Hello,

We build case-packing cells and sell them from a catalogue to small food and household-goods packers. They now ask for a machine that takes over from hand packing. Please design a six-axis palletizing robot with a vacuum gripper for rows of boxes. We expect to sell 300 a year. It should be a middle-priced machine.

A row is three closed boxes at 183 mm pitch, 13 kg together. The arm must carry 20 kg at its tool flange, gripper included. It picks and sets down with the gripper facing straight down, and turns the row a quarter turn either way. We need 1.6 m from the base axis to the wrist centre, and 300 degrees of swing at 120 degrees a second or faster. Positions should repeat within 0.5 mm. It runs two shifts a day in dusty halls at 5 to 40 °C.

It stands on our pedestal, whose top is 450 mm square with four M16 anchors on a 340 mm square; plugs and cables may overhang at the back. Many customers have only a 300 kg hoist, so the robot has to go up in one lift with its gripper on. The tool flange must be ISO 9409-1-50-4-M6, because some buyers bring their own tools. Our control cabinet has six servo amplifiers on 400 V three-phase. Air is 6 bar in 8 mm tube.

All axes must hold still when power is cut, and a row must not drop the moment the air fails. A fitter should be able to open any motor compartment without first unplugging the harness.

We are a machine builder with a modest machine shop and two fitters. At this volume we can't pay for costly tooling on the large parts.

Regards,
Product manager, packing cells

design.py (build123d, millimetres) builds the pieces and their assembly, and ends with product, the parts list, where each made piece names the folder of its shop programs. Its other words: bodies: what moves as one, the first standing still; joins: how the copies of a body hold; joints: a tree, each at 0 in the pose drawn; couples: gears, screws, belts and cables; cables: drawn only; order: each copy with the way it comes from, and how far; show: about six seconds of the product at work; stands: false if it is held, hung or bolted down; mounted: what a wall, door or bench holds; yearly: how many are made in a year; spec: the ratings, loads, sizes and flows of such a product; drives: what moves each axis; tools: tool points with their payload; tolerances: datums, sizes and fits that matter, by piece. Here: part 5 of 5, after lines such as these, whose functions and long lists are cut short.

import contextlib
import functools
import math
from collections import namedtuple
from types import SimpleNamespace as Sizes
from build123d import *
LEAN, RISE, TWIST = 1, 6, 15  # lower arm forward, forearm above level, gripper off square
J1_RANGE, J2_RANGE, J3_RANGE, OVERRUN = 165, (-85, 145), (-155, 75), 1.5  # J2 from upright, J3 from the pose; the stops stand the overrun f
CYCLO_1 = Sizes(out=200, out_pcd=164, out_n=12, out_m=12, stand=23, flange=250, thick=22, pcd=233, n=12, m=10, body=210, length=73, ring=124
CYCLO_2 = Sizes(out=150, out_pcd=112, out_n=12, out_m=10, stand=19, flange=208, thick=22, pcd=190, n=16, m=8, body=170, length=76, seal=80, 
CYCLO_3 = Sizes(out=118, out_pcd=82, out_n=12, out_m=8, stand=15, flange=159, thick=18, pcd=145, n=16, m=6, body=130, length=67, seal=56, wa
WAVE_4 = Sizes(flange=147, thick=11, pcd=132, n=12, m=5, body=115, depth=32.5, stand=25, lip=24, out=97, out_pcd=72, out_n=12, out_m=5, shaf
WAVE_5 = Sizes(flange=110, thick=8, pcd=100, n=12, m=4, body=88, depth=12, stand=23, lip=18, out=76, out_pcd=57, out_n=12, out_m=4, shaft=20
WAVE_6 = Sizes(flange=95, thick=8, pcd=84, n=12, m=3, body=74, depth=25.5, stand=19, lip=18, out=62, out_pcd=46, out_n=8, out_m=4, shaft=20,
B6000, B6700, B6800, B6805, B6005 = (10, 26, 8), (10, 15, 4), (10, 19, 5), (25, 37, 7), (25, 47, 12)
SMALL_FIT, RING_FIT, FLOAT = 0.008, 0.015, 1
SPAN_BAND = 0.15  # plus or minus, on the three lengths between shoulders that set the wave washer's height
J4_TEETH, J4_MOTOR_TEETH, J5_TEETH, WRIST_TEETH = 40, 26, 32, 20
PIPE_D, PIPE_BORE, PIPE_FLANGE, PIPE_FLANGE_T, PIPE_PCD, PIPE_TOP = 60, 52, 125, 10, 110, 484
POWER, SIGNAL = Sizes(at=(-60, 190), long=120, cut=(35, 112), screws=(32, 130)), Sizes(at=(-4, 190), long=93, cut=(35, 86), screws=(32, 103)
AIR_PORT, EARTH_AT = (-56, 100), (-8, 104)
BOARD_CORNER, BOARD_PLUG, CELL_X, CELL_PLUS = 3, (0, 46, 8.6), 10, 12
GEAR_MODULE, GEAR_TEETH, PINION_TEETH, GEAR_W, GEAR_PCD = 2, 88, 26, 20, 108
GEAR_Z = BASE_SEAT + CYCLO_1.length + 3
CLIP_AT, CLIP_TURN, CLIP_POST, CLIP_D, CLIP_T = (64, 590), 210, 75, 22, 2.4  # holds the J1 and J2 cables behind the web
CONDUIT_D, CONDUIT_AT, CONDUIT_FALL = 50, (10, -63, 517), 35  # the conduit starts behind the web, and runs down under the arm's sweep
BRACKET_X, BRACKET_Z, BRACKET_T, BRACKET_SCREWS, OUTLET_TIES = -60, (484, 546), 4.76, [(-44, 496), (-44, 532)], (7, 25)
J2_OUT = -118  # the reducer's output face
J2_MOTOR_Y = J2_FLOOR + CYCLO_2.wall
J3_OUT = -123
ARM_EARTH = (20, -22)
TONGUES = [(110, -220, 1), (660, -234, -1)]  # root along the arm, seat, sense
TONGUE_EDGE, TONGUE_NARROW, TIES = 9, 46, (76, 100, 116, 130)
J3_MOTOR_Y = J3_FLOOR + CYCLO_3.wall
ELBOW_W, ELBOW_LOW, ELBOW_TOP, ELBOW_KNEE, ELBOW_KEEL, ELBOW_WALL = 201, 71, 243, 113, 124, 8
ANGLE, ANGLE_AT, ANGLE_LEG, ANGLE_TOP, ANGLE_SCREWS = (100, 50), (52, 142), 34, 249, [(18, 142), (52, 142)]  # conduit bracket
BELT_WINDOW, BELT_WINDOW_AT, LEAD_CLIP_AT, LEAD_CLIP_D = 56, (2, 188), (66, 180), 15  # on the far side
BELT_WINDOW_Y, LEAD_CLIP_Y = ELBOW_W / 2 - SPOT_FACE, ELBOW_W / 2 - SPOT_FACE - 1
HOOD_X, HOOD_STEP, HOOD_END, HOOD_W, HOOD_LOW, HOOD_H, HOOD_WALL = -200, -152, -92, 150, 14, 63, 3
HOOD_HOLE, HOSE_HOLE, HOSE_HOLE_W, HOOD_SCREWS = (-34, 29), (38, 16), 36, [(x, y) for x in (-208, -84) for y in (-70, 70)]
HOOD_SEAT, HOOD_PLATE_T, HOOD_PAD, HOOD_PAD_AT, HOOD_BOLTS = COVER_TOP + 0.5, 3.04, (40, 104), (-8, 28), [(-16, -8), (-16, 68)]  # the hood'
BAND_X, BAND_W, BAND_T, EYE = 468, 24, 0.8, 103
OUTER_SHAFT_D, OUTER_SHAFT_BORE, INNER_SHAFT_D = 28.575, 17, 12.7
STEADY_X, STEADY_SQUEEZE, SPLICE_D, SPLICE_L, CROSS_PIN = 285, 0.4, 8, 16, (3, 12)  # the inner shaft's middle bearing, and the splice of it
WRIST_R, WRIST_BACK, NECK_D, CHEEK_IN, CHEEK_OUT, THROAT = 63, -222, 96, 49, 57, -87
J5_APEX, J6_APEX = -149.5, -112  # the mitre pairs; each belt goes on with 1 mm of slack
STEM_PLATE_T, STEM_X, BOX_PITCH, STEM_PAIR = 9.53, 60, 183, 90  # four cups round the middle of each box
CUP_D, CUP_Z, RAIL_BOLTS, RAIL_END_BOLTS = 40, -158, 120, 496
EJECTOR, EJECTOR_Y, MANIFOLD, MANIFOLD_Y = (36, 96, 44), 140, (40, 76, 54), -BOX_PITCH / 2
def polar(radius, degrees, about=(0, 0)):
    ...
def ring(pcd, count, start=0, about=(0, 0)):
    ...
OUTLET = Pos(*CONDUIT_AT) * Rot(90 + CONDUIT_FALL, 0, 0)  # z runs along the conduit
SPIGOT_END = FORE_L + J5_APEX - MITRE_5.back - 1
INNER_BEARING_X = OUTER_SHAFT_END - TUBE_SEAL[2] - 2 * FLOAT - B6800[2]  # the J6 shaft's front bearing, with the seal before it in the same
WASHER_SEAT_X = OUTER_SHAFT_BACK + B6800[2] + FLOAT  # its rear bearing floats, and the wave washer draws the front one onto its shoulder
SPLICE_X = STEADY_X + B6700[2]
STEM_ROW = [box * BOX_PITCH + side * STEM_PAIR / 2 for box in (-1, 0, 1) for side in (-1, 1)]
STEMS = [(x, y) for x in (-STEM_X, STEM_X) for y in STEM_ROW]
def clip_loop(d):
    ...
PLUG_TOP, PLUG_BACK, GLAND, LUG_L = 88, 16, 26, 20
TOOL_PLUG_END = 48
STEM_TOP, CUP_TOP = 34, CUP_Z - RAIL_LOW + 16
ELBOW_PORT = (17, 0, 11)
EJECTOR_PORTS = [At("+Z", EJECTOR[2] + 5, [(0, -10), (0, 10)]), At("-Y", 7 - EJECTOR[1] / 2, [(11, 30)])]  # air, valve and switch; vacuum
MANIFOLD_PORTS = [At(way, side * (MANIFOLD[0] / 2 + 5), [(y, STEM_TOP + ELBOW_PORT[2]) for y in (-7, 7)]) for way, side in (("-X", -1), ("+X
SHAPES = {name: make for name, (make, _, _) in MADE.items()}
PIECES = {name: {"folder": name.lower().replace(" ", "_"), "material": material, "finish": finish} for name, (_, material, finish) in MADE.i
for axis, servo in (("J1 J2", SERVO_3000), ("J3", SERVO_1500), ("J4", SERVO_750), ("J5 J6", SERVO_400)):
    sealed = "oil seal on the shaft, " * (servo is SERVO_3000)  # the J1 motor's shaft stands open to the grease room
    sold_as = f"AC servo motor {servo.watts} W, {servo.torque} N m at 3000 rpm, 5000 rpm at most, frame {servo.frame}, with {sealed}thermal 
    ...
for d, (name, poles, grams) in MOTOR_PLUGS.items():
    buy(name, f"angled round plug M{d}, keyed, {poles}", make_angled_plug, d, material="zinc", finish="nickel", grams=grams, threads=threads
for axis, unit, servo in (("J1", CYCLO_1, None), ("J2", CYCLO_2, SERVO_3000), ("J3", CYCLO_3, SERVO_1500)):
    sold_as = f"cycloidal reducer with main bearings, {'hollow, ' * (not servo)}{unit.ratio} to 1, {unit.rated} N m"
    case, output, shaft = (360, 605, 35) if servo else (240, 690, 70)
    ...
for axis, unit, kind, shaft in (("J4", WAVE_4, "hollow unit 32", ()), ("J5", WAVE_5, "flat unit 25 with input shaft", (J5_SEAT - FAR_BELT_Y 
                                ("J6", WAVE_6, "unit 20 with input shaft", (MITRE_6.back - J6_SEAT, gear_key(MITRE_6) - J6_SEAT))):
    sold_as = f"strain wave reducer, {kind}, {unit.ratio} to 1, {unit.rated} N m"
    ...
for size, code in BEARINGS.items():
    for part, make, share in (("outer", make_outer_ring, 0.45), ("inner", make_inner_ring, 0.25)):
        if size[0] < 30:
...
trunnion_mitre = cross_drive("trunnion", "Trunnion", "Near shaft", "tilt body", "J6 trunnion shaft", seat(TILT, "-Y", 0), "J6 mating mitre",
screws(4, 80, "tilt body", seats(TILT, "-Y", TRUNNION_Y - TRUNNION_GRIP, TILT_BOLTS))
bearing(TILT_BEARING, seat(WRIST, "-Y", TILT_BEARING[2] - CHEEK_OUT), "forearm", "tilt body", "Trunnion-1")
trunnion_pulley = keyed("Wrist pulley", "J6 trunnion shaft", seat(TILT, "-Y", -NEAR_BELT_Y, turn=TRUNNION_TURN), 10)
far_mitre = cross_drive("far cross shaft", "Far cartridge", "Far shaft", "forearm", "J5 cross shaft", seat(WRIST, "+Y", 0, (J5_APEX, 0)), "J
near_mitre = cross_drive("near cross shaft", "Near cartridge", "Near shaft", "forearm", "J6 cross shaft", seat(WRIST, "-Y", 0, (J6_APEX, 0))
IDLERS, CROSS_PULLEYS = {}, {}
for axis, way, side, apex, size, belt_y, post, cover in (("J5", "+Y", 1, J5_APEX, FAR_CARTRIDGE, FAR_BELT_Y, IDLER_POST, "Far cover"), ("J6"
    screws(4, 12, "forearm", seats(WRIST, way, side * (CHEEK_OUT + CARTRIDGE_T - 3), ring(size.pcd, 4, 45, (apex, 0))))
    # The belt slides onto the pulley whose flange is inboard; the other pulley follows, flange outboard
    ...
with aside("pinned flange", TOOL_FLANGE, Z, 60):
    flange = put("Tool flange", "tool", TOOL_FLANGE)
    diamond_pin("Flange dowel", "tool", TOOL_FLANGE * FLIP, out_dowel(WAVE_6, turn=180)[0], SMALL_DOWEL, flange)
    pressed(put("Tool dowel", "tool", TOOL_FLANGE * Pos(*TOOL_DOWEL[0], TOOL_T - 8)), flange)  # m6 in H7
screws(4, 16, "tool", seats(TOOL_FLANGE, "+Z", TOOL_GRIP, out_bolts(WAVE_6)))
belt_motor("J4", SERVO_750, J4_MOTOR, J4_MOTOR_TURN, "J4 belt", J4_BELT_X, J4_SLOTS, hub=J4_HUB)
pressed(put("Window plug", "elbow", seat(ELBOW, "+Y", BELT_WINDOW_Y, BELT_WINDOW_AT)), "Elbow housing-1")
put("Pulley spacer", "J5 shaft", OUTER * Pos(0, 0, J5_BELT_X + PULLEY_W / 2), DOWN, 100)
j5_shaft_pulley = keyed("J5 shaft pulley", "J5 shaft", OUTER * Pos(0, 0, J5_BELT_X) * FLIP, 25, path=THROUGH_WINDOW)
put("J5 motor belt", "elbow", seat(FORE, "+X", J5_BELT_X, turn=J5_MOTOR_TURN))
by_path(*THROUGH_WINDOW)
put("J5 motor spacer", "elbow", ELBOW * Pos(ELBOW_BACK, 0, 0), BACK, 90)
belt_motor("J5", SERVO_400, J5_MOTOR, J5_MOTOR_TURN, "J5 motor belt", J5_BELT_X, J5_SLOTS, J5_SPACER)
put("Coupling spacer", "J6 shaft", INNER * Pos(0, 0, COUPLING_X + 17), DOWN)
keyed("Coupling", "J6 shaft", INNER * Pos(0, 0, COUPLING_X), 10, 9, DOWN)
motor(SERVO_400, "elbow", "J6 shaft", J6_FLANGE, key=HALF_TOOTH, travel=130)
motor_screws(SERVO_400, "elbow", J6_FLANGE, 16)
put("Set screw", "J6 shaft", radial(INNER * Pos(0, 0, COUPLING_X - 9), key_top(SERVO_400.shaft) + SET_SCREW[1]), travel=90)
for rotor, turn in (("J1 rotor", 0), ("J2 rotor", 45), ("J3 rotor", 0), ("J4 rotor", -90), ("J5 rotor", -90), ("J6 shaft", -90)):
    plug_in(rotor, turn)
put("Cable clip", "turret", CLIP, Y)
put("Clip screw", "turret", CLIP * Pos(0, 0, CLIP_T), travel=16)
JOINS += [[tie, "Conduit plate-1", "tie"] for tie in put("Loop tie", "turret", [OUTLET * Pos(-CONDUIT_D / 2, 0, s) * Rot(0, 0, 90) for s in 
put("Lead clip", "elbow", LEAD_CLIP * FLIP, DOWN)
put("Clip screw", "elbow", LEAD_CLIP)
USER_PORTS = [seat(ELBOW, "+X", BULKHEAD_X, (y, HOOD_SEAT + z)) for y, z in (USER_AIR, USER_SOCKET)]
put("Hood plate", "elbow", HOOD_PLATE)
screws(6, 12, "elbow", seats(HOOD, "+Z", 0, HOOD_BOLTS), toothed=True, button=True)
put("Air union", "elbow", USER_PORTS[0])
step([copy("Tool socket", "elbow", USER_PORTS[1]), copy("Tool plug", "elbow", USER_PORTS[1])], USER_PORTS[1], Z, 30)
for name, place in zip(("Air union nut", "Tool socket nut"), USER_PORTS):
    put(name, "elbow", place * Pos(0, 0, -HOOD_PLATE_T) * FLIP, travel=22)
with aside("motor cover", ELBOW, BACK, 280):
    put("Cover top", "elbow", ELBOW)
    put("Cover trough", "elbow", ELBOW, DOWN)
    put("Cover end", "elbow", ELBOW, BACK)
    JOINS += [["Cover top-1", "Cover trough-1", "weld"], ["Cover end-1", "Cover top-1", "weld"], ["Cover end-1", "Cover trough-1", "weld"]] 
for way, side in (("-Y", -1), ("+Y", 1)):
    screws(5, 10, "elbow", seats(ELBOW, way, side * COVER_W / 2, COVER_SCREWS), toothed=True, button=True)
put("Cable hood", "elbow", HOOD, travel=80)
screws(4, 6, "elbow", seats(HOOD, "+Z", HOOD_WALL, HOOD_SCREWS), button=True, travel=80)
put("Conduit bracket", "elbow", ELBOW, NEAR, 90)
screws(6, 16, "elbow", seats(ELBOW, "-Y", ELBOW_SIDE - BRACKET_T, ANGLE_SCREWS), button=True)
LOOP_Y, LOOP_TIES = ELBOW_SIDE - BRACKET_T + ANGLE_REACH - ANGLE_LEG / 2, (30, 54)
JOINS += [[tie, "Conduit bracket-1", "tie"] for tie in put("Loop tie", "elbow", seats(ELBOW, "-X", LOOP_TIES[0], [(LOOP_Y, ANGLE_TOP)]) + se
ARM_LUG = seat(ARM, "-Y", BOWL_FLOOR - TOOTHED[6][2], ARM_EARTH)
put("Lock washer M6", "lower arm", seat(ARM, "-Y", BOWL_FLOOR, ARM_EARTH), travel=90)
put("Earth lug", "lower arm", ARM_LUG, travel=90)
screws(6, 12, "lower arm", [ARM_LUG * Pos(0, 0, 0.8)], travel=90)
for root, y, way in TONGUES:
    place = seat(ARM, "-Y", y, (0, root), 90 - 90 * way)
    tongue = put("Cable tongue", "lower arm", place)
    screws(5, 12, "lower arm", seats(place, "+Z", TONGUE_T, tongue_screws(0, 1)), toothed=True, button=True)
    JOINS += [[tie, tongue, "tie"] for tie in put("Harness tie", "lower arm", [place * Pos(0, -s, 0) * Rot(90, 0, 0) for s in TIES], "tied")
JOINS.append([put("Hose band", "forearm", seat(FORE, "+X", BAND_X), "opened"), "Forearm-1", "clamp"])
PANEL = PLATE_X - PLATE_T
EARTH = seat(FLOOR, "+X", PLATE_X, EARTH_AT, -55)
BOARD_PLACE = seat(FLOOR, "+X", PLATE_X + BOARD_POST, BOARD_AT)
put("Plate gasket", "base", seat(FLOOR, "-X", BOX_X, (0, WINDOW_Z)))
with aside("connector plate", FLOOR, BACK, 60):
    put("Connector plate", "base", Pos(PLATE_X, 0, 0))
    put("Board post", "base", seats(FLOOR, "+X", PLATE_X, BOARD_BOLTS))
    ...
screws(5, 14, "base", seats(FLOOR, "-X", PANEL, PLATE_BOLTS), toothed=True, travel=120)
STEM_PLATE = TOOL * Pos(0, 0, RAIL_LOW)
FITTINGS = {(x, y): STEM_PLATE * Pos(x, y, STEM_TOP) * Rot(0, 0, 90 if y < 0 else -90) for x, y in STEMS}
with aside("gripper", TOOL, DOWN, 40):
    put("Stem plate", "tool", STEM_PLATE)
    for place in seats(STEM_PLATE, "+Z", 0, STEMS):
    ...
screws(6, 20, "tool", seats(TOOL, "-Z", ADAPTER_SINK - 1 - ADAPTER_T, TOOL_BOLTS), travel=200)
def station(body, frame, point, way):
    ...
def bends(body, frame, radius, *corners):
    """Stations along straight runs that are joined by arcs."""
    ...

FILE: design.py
def lane(path, offset):
    """One cable's stations in a bundle that starts upright and doesn't twist."""
    offset, way, out = Vector(offset), Vector(Z), []
    for s in path:
        if way.cross(s.way).length > 1e-6:
            offset = offset.rotate(Axis((0, 0, 0), way.cross(s.way)), way.get_angle(s.way))
        way = s.way
        out.append(s._replace(point=s.point + offset))
    return out


def cable(d, finish, *paths):
    CABLES.append({"d": d, "finish": finish, "through": [[s.body, [round(v, 1) for v in s.point], [round(v, 3) for v in s.way]] for path in paths for s in path]})


def to_plug(frame, rotor, k, *corners):
    """Round corners of three diameters' radius, and straight into a motor's power (0) or encoder (1) plug; the last corner is given by its distance from the plug."""
    plug, d = frame.inverse() * OUTLETS[rotor, k], lead_d(rotor, k)
    return bends(MOTORS[rotor][1], frame, 3 * d, *corners[:-1], spot(plug, corners[-1], 0, 0), spot(plug, 0, 0, 0))


def lead_d(rotor, k):
    return ENCODER_D if k else POWER_D[rotor[:2]]


def insert(k, y, z):
    """A cable leaves the power (0) or the signal (1) connector, inside the base."""
    at = (POWER, SIGNAL)[k].at
    return [station("base", FLOOR, (PANEL + PLUG_BACK, at[0] + y, at[1] + z), X)]


CABLES, AIR, SLEEVE, EARTH_WIRE = [], "#f08a30 plastic", "#a4b4b4 plastic", "#a8c020 plastic"
POWER_D, ENCODER_D, TOOL_LEAD_D, EARTH_D, AIR_D, VACUUM_D = {"J1": 10, "J2": 10, "J3": 8, "J4": 7, "J5": 7, "J6": 7}, 6, 5, 4, 8, 6
BUNDLE_Y, BUNDLE_R, EARTH_LANE_R, PIPE_LANE_R, PIPE_ENTRY = -7, 12, 18, 19, 322
HARNESS_Y = [y + CONDUIT_D / 2 for _, y, _ in TONGUES]  # under the two tongues
HOOD_Z = HOOD_SEAT + HOOD_PLATE_T
IN_PIPE = [station("base", FLOOR, (0, 0, PIPE_ENTRY), Z), station("turret", FLOOR, (0, 0, PIPE_TOP + 3), Z)]
# One conduit runs from the turret through the lower arm to the hood. Both loops bulge away from the arm:
# with 545 mm between the ties at the shoulder and 595 mm at the elbow, no bend is tighter than R75 from stop to stop
SHOULDER_LOOP = [
    station("turret", OUTLET, (0, 0, 0), Z),
    station("turret", OUTLET, (0, 0, OUTLET_TIES[1] + 25), Z),
    station("turret", FLOOR, (3, -164, 460), (-0.13, -1, -0.3)),
    station("turret", FLOOR, (2, -254, 448), (0.26, -1, -0.1)),
    station("turret", FLOOR, (57, -321, 440), (1, -0.43, -0.1)),
    station("lower arm", ARM, (-55, -312, -116), (1, 0.67, 0.06)),
    station("lower arm", ARM, (-6, -242, -93), (0.31, 1, 0.66)),
    station("lower arm", ARM, (0, HARNESS_Y[0], TONGUES[0][0] - TIES[-1]), Z),
    station("lower arm", ARM, (0, HARNESS_Y[0], TONGUES[0][0] - TIES[0]), Z),
]
IN_ARM = [station("lower arm", ARM, (0, y, z), Z) for y, z in ((-179, 92), (-194, 400), (-187, 672))]
ELBOW_LOOP = [
    station("lower arm", ARM, (0, HARNESS_Y[1], TONGUES[1][0] + TIES[0]), Z),
    station("lower arm", ARM, (0, HARNESS_Y[1], TONGUES[1][0] + TIES[-1]), Z),
    station("elbow", ELBOW, (46, -240, 123), (0.69, -0.65, 1)),
    station("elbow", ELBOW, (97, -273, 201), (0.68, -0.11, 1)),
    station("elbow", ELBOW, (156, -250, 275), (0.91, 0.95, 1)),
    station("elbow", ELBOW, (185, -167, 313), (-0.05, 1, 0.12)),
    station("elbow", ELBOW, (144, -82, 300), (-1, 0.83, -0.42)),
    *[station("elbow", ELBOW, (x, LOOP_Y, ANGLE_TOP + CONDUIT_D / 2), BACK) for x in LOOP_TIES[::-1]],
    station("elbow", ELBOW, (HOOD_END - 4, HOOD_HOLE[0], HOOD_Z + HOOD_HOLE[1]), BACK),
]
TO_ARM = [s._replace(point=s.point + Vector(0, BUNDLE_Y, 0)) for s in IN_PIPE] + [station("turret", FLOOR, (7, -43, 523), (0.15, -1, 0))] + SHOULDER_LOOP
TRUNK = TO_ARM + IN_ARM + ELBOW_LOOP
cable(CONDUIT_D, SLEEVE, SHOULDER_LOOP, IN_ARM, ELBOW_LOOP)

# J1 and J2: up the pipe's far side, through the clip, and on to the motors
for rotor, k, angle, (u, v), onward in (("J1 rotor", 0, 107, (5.2, 0), [63]), ("J1 rotor", 1, 140, (0, 7.4), [70]),
                                        ("J2 rotor", 0, 73, (-5.2, 0), [(135, 10, 670), 45]), ("J2 rotor", 1, 42, (0, -7.4), [(166, 4, 660), 30])):
    up, (x, z) = lane(IN_PIPE, polar(PIPE_LANE_R, angle)), clip_loop(CLIP_D)
    through_clip = [spot(CLIP, x + u, along, z + v) for along in (-70, 45)]
    cable(lead_d(rotor, k), "black rubber", insert(k, 7, 30 if rotor == "J1 rotor" else 16), up, to_plug(FLOOR, rotor, k, up[-1].point, *through_clip, *onward)[1:])

# J3 to J6: in the conduit, and from the hood down between the motors; the two for J3 turn round in the hood and run down the far side. None passes through the cover
LANES = [(0, 0), *ring(2 * BUNDLE_R, 9)]
UNDER_HOOD = {"J4 rotor": [(-6, 239.5, 22), (-18, 238, 25)], "J5 rotor": [(-40, 234, 22), (-52, 231, 24)], "J6 shaft": [(-22, 228, 84), (-31, 226, 87)]}  # y, z, and height over the plug


def out_of_hood(y, z):
    return [station("elbow", ELBOW, (HOOD_END - 38, (y + HOOD_HOLE[0]) / 2, HOOD_Z + (z + HOOD_HOLE[1]) / 2), Y), station("elbow", ELBOW, (HOOD_END, y, HOOD_Z + z), X)]


for n, rotor in enumerate(("J3 rotor", *UNDER_HOOD)):
    for k in (0, 1):
        if rotor in UNDER_HOOD:
            y, z, over = UNDER_HOOD[rotor][k]
            end = to_plug(ELBOW, rotor, k, (HOOD_X + 26, y, z), over)
        else:
            y, z, side = HOSE_HOLE[0] + 8 - 10 * k, HOOD_Z + 8, LEAD_CLIP_Y + CLIP_T - clip_loop(LEAD_CLIP_D)[1]
            x, low = LEAD_CLIP_AT[0] + clip_loop(LEAD_CLIP_D)[0] + 3 - 7 * k, ELBOW_TOP - 9 * k
            end = out_of_hood(y, 8) + to_plug(ELBOW, rotor, k, (HOOD_END, y, z), (-66 + 6 * k, y, z), (6 * k, side, z), (x, side, low), (x, side, LEAD_CLIP_AT[1] - 30), 45)[1:]
        cable(lead_d(rotor, k), "black rubber", insert(k, 7 * (-1) ** n, 2 - 14 * (n // 2)), lane(TRUNK, LANES[2 * n + k]), end)

# The lower arm carries no motor, and has an earth wire of its own
cable(EARTH_D, EARTH_WIRE, insert(0, 7, -42), lane(TO_ARM, (EARTH_LANE_R, 0)), [station("lower arm", ARM, (ARM_EARTH[0], -168, 50), Y), station("lower arm", ARM_LUG, (0, LUG_L, 3), NEAR)])

# Air and the tool's lead end at two couplings on the elbow. From there a hose and a lead of their own arc over the forearm, and slide in the band's eye;
# behind the wrist they hang in a coil, which gives the 380 mm more that J4 to J6 ask at their limits
COIL, COIL_D, COIL_TOP, COIL_PITCH, COIL_TURNS = (-65, 136), 50, 44, 16, 5
for k, (d, start, back, front) in enumerate(((AIR_D, [station("base", FLOOR, (PANEL + 20, *AIR_PORT), X)], -20, 14), (TOOL_LEAD_D, insert(1, 0, -30), -12, TOOL_PLUG_END))):
    cable(d, AIR, start, lane(TRUNK, LANES[8 + k]), out_of_hood(HOSE_HOLE[0] - 7 + 12 * k, 19), [station("elbow", USER_PORTS[k], (0, 0, back), Z)])
    side, top = 7 * k - 3, COIL_TOP - 7 * k
    coil = [station("forearm", WRIST, (*polar(COIL_D / 2, 90 - 90 * q, COIL), top - COIL_PITCH * q / 4), (*polar(math.pi * COIL_D, -90 * q), -COIL_PITCH)) for q in range(4 * COIL_TURNS + 1)]
    cable(d, AIR, [
        station("elbow", USER_PORTS[k], (0, 0, front), Z),
        station("elbow", ELBOW, (170, 30 + side, 236), (1, -0.1, -0.4)),
        station("forearm", FORE, (310, 12 + side, 82), X),
        station("forearm", FORE, (BAND_X, side, EYE), (1, 0, 0.35)),
        station("forearm", FORE, (560, 36 + side, 126), (1, 0.7, -0.2)),
        station("forearm", WRIST, (-135, 124 + side, 70 - side), (1, 0.8, -0.6)),
        *coil,
        station("tool", STEM_PLATE * Pos(0, EJECTOR_Y, 0) * EJECTOR_PORTS[0].places[k], (0, 0, 0), DOWN)])

# Vacuum: from the ejector to the manifold, to the two nearest stems of each row, and on from stem to stem
MANIFOLD_SEAT = STEM_PLATE * Pos(0, MANIFOLD_Y, 0)
cable(VACUUM_D, SLEEVE, [station("tool", STEM_PLATE * Pos(0, EJECTOR_Y, 0) * EJECTOR_PORTS[1].places[0], (0, 0, 0), Z), station("tool", MANIFOLD_SEAT * MANIFOLD_PORTS[2].places[0], (0, 0, 0), DOWN)])


def stem_port(x, y, side, sense):
    """The mouth of a stem's fitting that looks toward side along the row; sense is 1 for a tube that leaves it."""
    return station("tool", STEM_PLATE, (x, y + side * ELBOW_PORT[0], STEM_TOP + ELBOW_PORT[2]), (0, side * sense, 0))


for x, ports in zip((-STEM_X, STEM_X), MANIFOLD_PORTS):
    for port, side in zip(ports.places, (-1, 1)):
        chain = [y for y in STEM_ROW[::side] if side * (y - MANIFOLD_Y) > 0]
        cable(VACUUM_D, SLEEVE, [station("tool", MANIFOLD_SEAT * port, (0, 0, 0), Z), stem_port(x, chain[0], -side, -1)])
        for y, onward in zip(chain, chain[1:]):
            cable(VACUUM_D, SLEEVE, [stem_port(x, y, side, 1), stem_port(x, onward, -side, -1)])

# In the base: the battery's lead and the earth wire
cable(3, "red plastic", [station("base", BOARD_PLACE, BOARD_PLUG, Z)], [s._replace(way=-s.way) for s in insert(1, -7, 30)])
cable(EARTH_D, EARTH_WIRE, insert(0, -7, -42), [station("base", EARTH, (0, LUG_L, 3.7), NEAR)])

# The air feed, and the two leads to the cabinet
cable(AIR_D, AIR, bends("base", FLOOR, 40, (PANEL - 14, *AIR_PORT), (-300, *AIR_PORT), (-300, -100, AIR_D / 2), (-520, -100, AIR_D / 2)))
for (y, z), d in ((POWER.at, 22), (SIGNAL.at, 16)):
    cable(d, "black rubber", bends("base", FLOOR, 80, (PANEL - PLUG_TOP - GLAND, y, z), (-390, y, z), (-390, y, d / 2), (-520, y, d / 2)))

def copies(name):
    shape = SHAPES[name]()
    return [place * shape for place in PLACES[name]]


if __name__ == "__main__":
    assembly = Compound(children=[
        *copies("Base"),  # Base
        *copies("Cable pipe"),  # Cable pipe
        *copies("Cap screw M5x14"),  # Cap screw M5x14
        *copies("Stop dowel"),  # Stop dowel
        *copies("Stop block"),  # Stop block
        *copies("Cap screw M12x50"),  # Cap screw M12x50
        *copies("Buffer"),  # Buffer
        *copies("Turret"),  # Turret
        *copies("Pipe seal"),  # Pipe seal
        *copies("O ring 210"),  # O ring 210
        *copies("J1 reducer case"),  # J1 reducer case
        *copies("J1 reducer output"),  # J1 reducer output
        *copies("J1 reducer input"),  # J1 reducer input
        *copies("Centre gear"),  # Centre gear
        *copies("Cap screw M6x20"),  # Cap screw M6x20
        *copies("Bearing 6816 outer"),  # Bearing 6816 outer
        *copies("Bearing 6816 inner"),  # Bearing 6816 inner
        *copies("Cap screw M10x40"),  # Cap screw M10x40
        *copies("O ring 88"),  # O ring 88
        *copies("Stop dog"),  # Stop dog
        *copies("Cap screw M10x80"),  # Cap screw M10x80
        *copies("Cap screw M12x40"),  # Cap screw M12x40
        *copies("O ring 104"),  # O ring 104
        *copies("J1 J2 motor stator"),  # J1 J2 motor stator
        *copies("J1 J2 motor brake"),  # J1 J2 motor brake
        *copies("J1 J2 motor encoder"),  # J1 J2 motor encoder
        *copies("J1 J2 motor rotor"),  # J1 J2 motor rotor
        *copies("Pinion"),  # Pinion
        *copies("Shaft end washer"),  # Shaft end washer
        *copies("Cap screw M8x20"),  # Cap screw M8x20
        *copies("Cap screw M8x25"),  # Cap screw M8x25
        *copies("Grease plug"),  # Grease plug
        *copies("O ring 170"),  # O ring 170
        *copies("J2 reducer case"),  # J2 reducer case
        *copies("J2 reducer output"),  # J2 reducer output
        *copies("J2 reducer input"),  # J2 reducer input
        *copies("Link dowel"),  # Link dowel
        *copies("Painted screw M8x35"),  # Painted screw M8x35
        *copies("Input seal"),  # Input seal
        *copies("Cap screw M8x40"),  # Cap screw M8x40
        *copies("O ring 80"),  # O ring 80
        *copies("Stop screw"),  # Stop screw
        *copies("Conduit plate"),  # Conduit plate
        *copies("Button screw M5x12"),  # Button screw M5x12
        *copies("Long post"),  # Long post
        *copies("Lower arm"),  # Lower arm
        *copies("Washer M10"),  # Washer M10
        *copies("Painted screw M10x40"),  # Painted screw M10x40
        *copies("Elbow housing"),  # Elbow housing
        *copies("O ring 130"),  # O ring 130
        *copies("J3 reducer case"),  # J3 reducer case
        *copies("J3 reducer output"),  # J3 reducer output
        *copies("J3 reducer input"),  # J3 reducer input
        *copies("Painted screw M6x30"),  # Painted screw M6x30
        *copies("J3 motor stator"),  # J3 motor stator
        *copies("J3 motor brake"),  # J3 motor brake
        *copies("J3 motor encoder"),  # J3 motor encoder
        *copies("J3 motor rotor"),  # J3 motor rotor
        *copies("O ring 56"),  # O ring 56
        *copies("Elbow stop screw"),  # Elbow stop screw
        *copies("J4 reducer case"),  # J4 reducer case
        *copies("J4 reducer output"),  # J4 reducer output
        *copies("J4 reducer input"),  # J4 reducer input
        *copies("J4 pulley"),  # J4 pulley
        *copies("Cap screw M4x90"),  # Cap screw M4x90
        *copies("Nose ring"),  # Nose ring
        *copies("Cap screw M5x30"),  # Cap screw M5x30
        *copies("Forearm hub"),  # Forearm hub
        *copies("Bearing 100x116 outer"),  # Bearing 100x116 outer
        *copies("Bearing 100x116 inner"),  # Bearing 100x116 inner
        *copies("Cap screw M5x20"),  # Cap screw M5x20
        *copies("Washer M8"),  # Washer M8
        *copies("Outer shaft"),  # Outer shaft
        *copies("Inner shaft tail"),  # Inner shaft tail
        *copies("Bearing 6700 outer"),  # Bearing 6700 outer
        *copies("Bearing 6700 inner"),  # Bearing 6700 inner
        *copies("Damping ring"),  # Damping ring
        *copies("Inner shaft"),  # Inner shaft
        *copies("Cross pin"),  # Cross pin
        *copies("Wave washer"),  # Wave washer
        *copies("Bearing 6800 outer"),  # Bearing 6800 outer
        *copies("Bearing 6800 inner"),  # Bearing 6800 inner
        *copies("Bearing 6805 outer"),  # Bearing 6805 outer
        *copies("Bearing 6805 inner"),  # Bearing 6805 inner
        *copies("Bearing spacer"),  # Bearing spacer
        *copies("J4 belt"),  # J4 belt
        *copies("Bearing cap"),  # Bearing cap
        *copies("Cap screw M6x100"),  # Cap screw M6x100
        *copies("Cap screw M6x16"),  # Cap screw M6x16
        *copies("Forearm"),  # Forearm
        *copies("Cap screw M6x25"),  # Cap screw M6x25
        *copies("Shaft seal"),  # Shaft seal
        *copies("Bearing 6005 outer"),  # Bearing 6005 outer
        *copies("Bearing 6005 inner"),  # Bearing 6005 inner
        *copies("Circlip"),  # Circlip
        *copies("Large shim"),  # Large shim
        *copies("Low key"),  # Low key
        *copies("J5 drive mitre"),  # J5 drive mitre
        *copies("Set screw"),  # Set screw
        *copies("Seal race"),  # Seal race
        *copies("Tube seal"),  # Tube seal
        *copies("Gear spacer"),  # Gear spacer
        *copies("Small key"),  # Small key
        *copies("J6 mitre"),  # J6 mitre
        *copies("Wrist housing"),  # Wrist housing
        *copies("O ring 62"),  # O ring 62
        *copies("Thin O ring 56"),  # Thin O ring 56
        *copies("Thin O ring 36"),  # Thin O ring 36
        *copies("Pin hole plug"),  # Pin hole plug
        *copies("Tilt body"),  # Tilt body
        *copies("Thin O ring 74"),  # Thin O ring 74
        *copies("Thin O ring 46"),  # Thin O ring 46
        *copies("J5 reducer case"),  # J5 reducer case
        *copies("J5 reducer output"),  # J5 reducer output
        *copies("J5 reducer input"),  # J5 reducer input
        *copies("Cap screw M4x16"),  # Cap screw M4x16
        *copies("Wrist pulley"),  # Wrist pulley
        *copies("J6 reducer case"),  # J6 reducer case
        *copies("J6 reducer output"),  # J6 reducer output
        *copies("J6 reducer input"),  # J6 reducer input
        *copies("Cap screw M3x14"),  # Cap screw M3x14
        *copies("Trunnion"),  # Trunnion
        *copies("Cross shaft seal"),  # Cross shaft seal
        *copies("Near shaft"),  # Near shaft
        *copies("Bearing 6000 outer"),  # Bearing 6000 outer
        *copies("Bearing 6000 inner"),  # Bearing 6000 inner
        *copies("Small shim"),  # Small shim
        *copies("J6 mating mitre"),  # J6 mating mitre
        *copies("Cap screw M4x80"),  # Cap screw M4x80
        *copies("Bearing 6814 outer"),  # Bearing 6814 outer
        *copies("Bearing 6814 inner"),  # Bearing 6814 inner
        *copies("Far cartridge"),  # Far cartridge
        *copies("Far shaft"),  # Far shaft
        *copies("J5 cross mitre"),  # J5 cross mitre
        *copies("Near cartridge"),  # Near cartridge
        *copies("Cap screw M4x12"),  # Cap screw M4x12
        *copies("J5 wrist belt"),  # J5 wrist belt
        *copies("Tension plate"),  # Tension plate
        *copies("Idler post"),  # Idler post
        *copies("Roller stud"),  # Roller stud
        *copies("Roller"),  # Roller
        *copies("Washer M4"),  # Washer M4
        *copies("Wrist gasket"),  # Wrist gasket
        *copies("Far cover"),  # Far cover
        *copies("J6 wrist belt"),  # J6 wrist belt
        *copies("Near cover"),  # Near cover
        *copies("Flange dowel"),  # Flange dowel
        *copies("Tool flange"),  # Tool flange
        *copies("Tool dowel"),  # Tool dowel
        *copies("J4 motor plate"),  # J4 motor plate
        *copies("J4 motor stator"),  # J4 motor stator
        *copies("J4 motor brake"),  # J4 motor brake
        *copies("J4 motor encoder"),  # J4 motor encoder
        *copies("J4 motor rotor"),  # J4 motor rotor
        *copies("Cap screw M5x16"),  # Cap screw M5x16
        *copies("J4 motor pulley"),  # J4 motor pulley
        *copies("Washer M6"),  # Washer M6
        *copies("Window plug"),  # Window plug
        *copies("Pulley spacer"),  # Pulley spacer
        *copies("J5 shaft pulley"),  # J5 shaft pulley
        *copies("J5 motor belt"),  # J5 motor belt
        *copies("J5 motor spacer"),  # J5 motor spacer
        *copies("J5 motor plate"),  # J5 motor plate
        *copies("J5 J6 motor stator"),  # J5 J6 motor stator
        *copies("J5 J6 motor brake"),  # J5 J6 motor brake
        *copies("J5 J6 motor encoder"),  # J5 J6 motor encoder
        *copies("J5 J6 motor rotor"),  # J5 J6 motor rotor
        *copies("J5 motor pulley"),  # J5 motor pulley
        *copies("Cap screw M6x50"),  # Cap screw M6x50
        *copies("Coupling spacer"),  # Coupling spacer
        *copies("Coupling"),  # Coupling
        *copies("Large power plug"),  # Large power plug
        *copies("Encoder plug"),  # Encoder plug
        *copies("Small power plug"),  # Small power plug
        *copies("Cable clip"),  # Cable clip
        *copies("Clip screw"),  # Clip screw
        *copies("Loop tie"),  # Loop tie
        *copies("Lead clip"),  # Lead clip
        *copies("Hood plate"),  # Hood plate
        *copies("Lock washer M6"),  # Lock washer M6
        *copies("Button screw M6x12"),  # Button screw M6x12
        *copies("Air union"),  # Air union
        *copies("Tool socket"),  # Tool socket
        *copies("Tool plug"),  # Tool plug
        *copies("Air union nut"),  # Air union nut
        *copies("Tool socket nut"),  # Tool socket nut
        *copies("Cover top"),  # Cover top
        *copies("Cover trough"),  # Cover trough
        *copies("Cover end"),  # Cover end
        *copies("Lock washer M5"),  # Lock washer M5
        *copies("Button screw M5x10"),  # Button screw M5x10
        *copies("Cable hood"),  # Cable hood
        *copies("Button screw M4x6"),  # Button screw M4x6
        *copies("Conduit bracket"),  # Conduit bracket
        *copies("Button screw M6x16"),  # Button screw M6x16
        *copies("Earth lug"),  # Earth lug
        *copies("Cap screw M6x12"),  # Cap screw M6x12
        *copies("Cable tongue"),  # Cable tongue
        *copies("Harness tie"),  # Harness tie
        *copies("Hose band"),  # Hose band
        *copies("Plate gasket"),  # Plate gasket
        *copies("Connector plate"),  # Connector plate
        *copies("Board post"),  # Board post
        *copies("Battery board"),  # Battery board
        *copies("Cap screw M3x6"),  # Cap screw M3x6
        *copies("Power connector base"),  # Power connector base
        *copies("Power connector hood"),  # Power connector hood
        *copies("Connector base"),  # Connector base
        *copies("Connector hood"),  # Connector hood
        *copies("Cap screw M4x8"),  # Cap screw M4x8
        *copies("Earth stud"),  # Earth stud
        *copies("Nut M6"),  # Nut M6
        *copies("Stem plate"),  # Stem plate
        *copies("Suction stem"),  # Suction stem
        *copies("Suction cup"),  # Suction cup
        *copies("Stem nut"),  # Stem nut
        *copies("Air elbow"),  # Air elbow
        *copies("Air tee"),  # Air tee
        *copies("Ejector"),  # Ejector
        *copies("Vacuum manifold"),  # Vacuum manifold
        *copies("Rail"),  # Rail
        *copies("Rail cap"),  # Rail cap
        *copies("Side plate"),  # Side plate
        *copies("Cap screw M6x45"),  # Cap screw M6x45
        *copies("Rail sleeve"),  # Rail sleeve
        *copies("Adapter"),  # Adapter
        *copies("Centring plug"),  # Centring plug
        *copies("Cap screw M6x80"),  # Cap screw M6x80
    ])


def hinge(name, on, moves, frame, way, reach=None):
    return {"name": name, "type": "hinge", "on": on, "moves": moves, "at": spot(frame, 0, 0, 0), "axis": toward(frame, way), **({"range": reach} if reach else {})}


def spindle(body, on, frame, way=Z):
    return hinge(body, on, body, frame, way)


def geared(follows, drive, ratio, follower, driver, **more):
    return {"follows": follows, "drive": drive, "ratio": ratio, "between": [follower, driver], **more}


def belted(follows, drive, follower, driver, belt):
    return {"follows": follows, "drive": drive, "between": [follower, driver], "belt": belt + "-1"}


def reduced(axis, follows, ratio, moving):
    return geared(follows, axis, ratio, f"{axis} reducer input-1", f"{axis} reducer {moving}-1", unit=True)


def drive(axis, rotor_body, unit, stage, speed, **more):
    """What motor and gearing give at 75 per cent efficiency, and no more than the reducer's rating."""
    servo, _, _, stator, rotor = MOTORS[rotor_body]
    torque = servo.torque * unit.ratio * stage * 0.75
    return {"joint": axis, "by": [stator, rotor], "rated": round(min(torque, unit.rated)), "peak": round(min(3 * torque, unit.peak)), "speed": speed, "brake": True, **more}


def span(d, datum, shoulder, *more):
    """A shaft's shoulder is held closely to another; d is a diameter that lies on both."""
    return {"datums": [[d / 2, 0, datum]], "features": [{"at": [d / 2, 0, shoulder], "place": SPAN_BAND}, *more]}


product = {
    "name": "Six-axis palletizing robot",
    "yearly": 300,
    "pieces": {name: PIECES[name] for name in PLACES},
    "bodies": BODIES,
    "joins": JOINS,
    # The ranges are the bare robot's. With this gripper the controller keeps J6 within 180 degrees of square, and J5 within 105 of straight, 1.5 short of where the adapter meets the wrist.
    # With J6 more than 45 degrees off square the rails come to the wrist first, and J5 is kept within 101.
    # Stop screws and buffers meet their lugs 1.5 degrees beyond the ranges of J1 to J3, and hold the drives' peak torque.
    "joints": [
        hinge("J1", "base", "turret", J1_FACE, DOWN, [-J1_RANGE, J1_RANGE]),
        hinge("J2", "turret", "lower arm", ARM * Pos(0, J2_OUT, 0), Y, [q - LEAN for q in J2_RANGE]),
        hinge("J3", "lower arm", "elbow", ELBOW * Pos(0, J3_OUT, 0), Y, list(J3_RANGE)),
        hinge("J4", "elbow", "forearm", J4_FACE, Z, [-180, 180]),
        hinge("J5", "forearm", "tilt body", WRIST, Y, [-125 - 90 - RISE, 125 - 90 - RISE]),
        hinge("J6", "tilt body", "tool", J6_FACE, Z, [-360, 360]),
        spindle("J1 gear", "turret", Pos(0, 0, GEAR_Z)),
        spindle("J1 rotor", "turret", PINION),
        spindle("J2 rotor", "turret", ARM * Pos(0, J2_MOTOR_Y, 0), Y),
        spindle("J3 rotor", "elbow", ELBOW * Pos(0, J3_MOTOR_Y, 0), Y),
        spindle("J4 input", "elbow", J4_FACE),
        spindle("J4 rotor", "elbow", MOTORS["J4 rotor"][2]),
        spindle("J5 input", "forearm", J5_FACE, DOWN),
        spindle("J5 cross shaft", "forearm", WRIST * Pos(J5_APEX, CHEEK_OUT, 0), Y),
        spindle("J5 shaft", "forearm", FORE * Pos(SPIGOT_END, 0, 0), BACK),
        spindle("J5 rotor", "elbow", MOTORS["J5 rotor"][2], DOWN),
        spindle("J6 input", "tilt body", J6_FACE),
        spindle("J6 trunnion shaft", "tilt body", WRIST * Pos(0, -CHEEK_OUT, 0), NEAR),
        spindle("J6 cross shaft", "forearm", WRIST * Pos(J6_APEX, -CHEEK_OUT, 0), NEAR),
        spindle("J6 shaft", "forearm", FORE * Pos(SEAL_RACE_X, 0, 0), BACK),
        *[spindle(f"{axis} idler", "forearm", place) for axis, place in IDLERS.items()],
    ],
    "couples": [
        reduced("J1", "J1 gear", -CYCLO_1.ratio, "case"),
        geared("J1 rotor", "J1 gear", -GEAR_TEETH / PINION_TEETH, "Pinion-1", "Centre gear-1"),
        reduced("J2", "J2 rotor", CYCLO_2.ratio, "output"),
        reduced("J3", "J3 rotor", -CYCLO_3.ratio, "case"),
        reduced("J4", "J4 input", -WAVE_4.ratio, "output"),
        belted("J4 rotor", "J4 input", "J4 motor pulley-1", "J4 pulley-1", "J4 belt"),
        reduced("J5", "J5 input", -WAVE_5.ratio, "output"),
        belted("J5 cross shaft", "J5 input", CROSS_PULLEYS["J5"], j5_pulley, "J5 wrist belt"),
        geared("J5 shaft", "J5 cross shaft", -1, j5_drive_mitre, far_mitre),
        belted("J5 rotor", "J5 shaft", "J5 motor pulley-1", j5_shaft_pulley, "J5 motor belt"),
        reduced("J6", "J6 input", -WAVE_6.ratio, "output"),
        geared("J6 trunnion shaft", "J6 input", -1, trunnion_mitre, j6_mitre),
        belted("J6 cross shaft", "J6 trunnion shaft", CROSS_PULLEYS["J6"], trunnion_pulley, "J6 wrist belt"),
        geared("J6 shaft", "J6 cross shaft", -1, j6_drive_mitre, near_mitre),
    ],
    # The J5 motor also turns with J4, and the J6 motor with J4 and J5; the controller corrects for it. Couples and drives name one joint each
    "drives": [
        drive("J1", "J1 rotor", CYCLO_1, GEAR_TEETH / PINION_TEETH, 150),
        drive("J2", "J2 rotor", CYCLO_2, 1, 130),
        drive("J3", "J3 rotor", CYCLO_3, 1, 150),
        drive("J4", "J4 rotor", WAVE_4, J4_TEETH / J4_MOTOR_TEETH, 330),
        drive("J5", "J5 rotor", WAVE_5, 1, 330, **{"with": "J4"}),
        drive("J6", "J6 shaft", WAVE_6, 1, 500, **{"with": "J4"}),
    ],
    # 13 kg of boxes with the gripper's 6.9 kg stay within the rated 20 kg. Twelve cups hold 900 N at -0.7 bar, twice the 440 N that the row asks at J1's top speed and full reach
    "tools": [{"on": "Stem plate-1", "at": spot(TOOL, 0, 0, CUP_Z), "payload_kg": 13}],

    # The amplifiers, the 24 V supply, the brake relays and the two-channel stop circuit stand in the cabinet, on 3 x 400 V.
    # A stop takes the torque off all six amplifiers and drops the brake relays.
    # Power connector, size 24B, 400 V: 40 A poles for J1 and J2, 16 A poles for J3 to J6, 10 A poles for the brakes. Each motor cable has three phases, earth, and a pair for its 24 V brake:
    #   J1, J2  amplifiers 1, 2  7 A, 21 A peak    4 x 1.5 + 2 x 0.5 mm2   brakes 1 A
    #   J3      amplifier 3      3.6 A, 11 A peak  4 x 1 + 2 x 0.34 mm2    brake 0.8 A
    #   J4      amplifier 4      2 A, 6 A peak     4 x 0.5 + 2 x 0.25 mm2  brake 0.5 A
    #   J5, J6  amplifiers 5, 6  1.2 A, 4 A peak   4 x 0.5 + 2 x 0.25 mm2  brakes 0.3 A
    # Signal connector, size 16B, so that the two can't be swapped: six encoder cables, each with 5 V at 0.15 A, a shielded RS-485 pair to its amplifier,
    # and 3.6 V at 0.05 mA from the battery board. The pair also carries the state of the motor's thermal protector, on which the amplifier trips.
    # The tool's lead, 24 V at 0.1 A, runs from two outputs to the ejector's suction and blow-off valves, and from its vacuum switch to one input.
    # Air: 6 bar, 8 mm tube, from the base's union by the elbow's to the ejector. If the air fails, its check valve holds the vacuum until the carton leaks it away.
    # Earth: power connector to the stud on the connector plate, and by toothed washers to the base; 2.5 mm2 to the lower arm; the motors' cables earth turret and elbow.
    # The cables twist in the J1 pipe, between the connectors' grip frames and the turret's clip and ties; their slack in the base isn't drawn
    "cables": CABLES,
    "order": ORDER[0],
    "show": [
        {"move": {"J2": 8, "J3": 14, "J5": -22}, "seconds": 0.8},
        {"move": {"J2": -6, "J3": 0, "J5": 6}, "seconds": 0.7},
        {"move": {"J1": -105, "J2": 10, "J3": -5, "J5": -5, "J6": -75}, "seconds": 1.2},
        {"move": {"J2": 32, "J3": 8, "J5": -40}, "seconds": 0.7},
        {"move": {"J2": 0, "J3": -5, "J5": 5}, "seconds": 0.7},
        {"move": {"J1": 65, "J4": 30, "J5": -15, "J6": 60}, "seconds": 1.4},
        {"move": {"J1": 0, "J2": 0, "J3": 0, "J4": 0, "J5": 0, "J6": 0}, "seconds": 0.9},
    ],
    "tolerances": {
        "Outer shaft": span((OUTER_SHAFT_BORE + B6800[1]) / 2, INNER_BEARING_X, WASHER_SEAT_X, {"at": [OUTER_SHAFT_BORE / 2, 0, STEADY_X], "size": "JS12"}),  # the tube's bore isn't cut; the damping ring takes up its scatter
        "Inner shaft": span((B6800[0] + INNER_SHAFT_D) / 2, INNER_BEARING_X, SPLICE_X),
        "Inner shaft tail": span((B6800[0] + INNER_SHAFT_D) / 2, STEADY_X, WASHER_SEAT_X - FLOAT),
        "together": [["Inner shaft", "Inner shaft tail"]],
    },
    "stands": False,
    "mounted": ["Base-1"],
    "spec": {"grams": 217000, "volts": 400, "mates": [["Tool flange-1", "PCD 50"], ["Base-1", "holes 340"]],
             "flows": [{"of": "air", "bar": 0.8, "in": spot(STEM_PLATE, *STEMS[0], CUP_TOP - 2), "out": spot(FITTINGS[STEMS[0]], ELBOW_PORT[0] - 3, *ELBOW_PORT[1:]), "bore": 2}]},
}
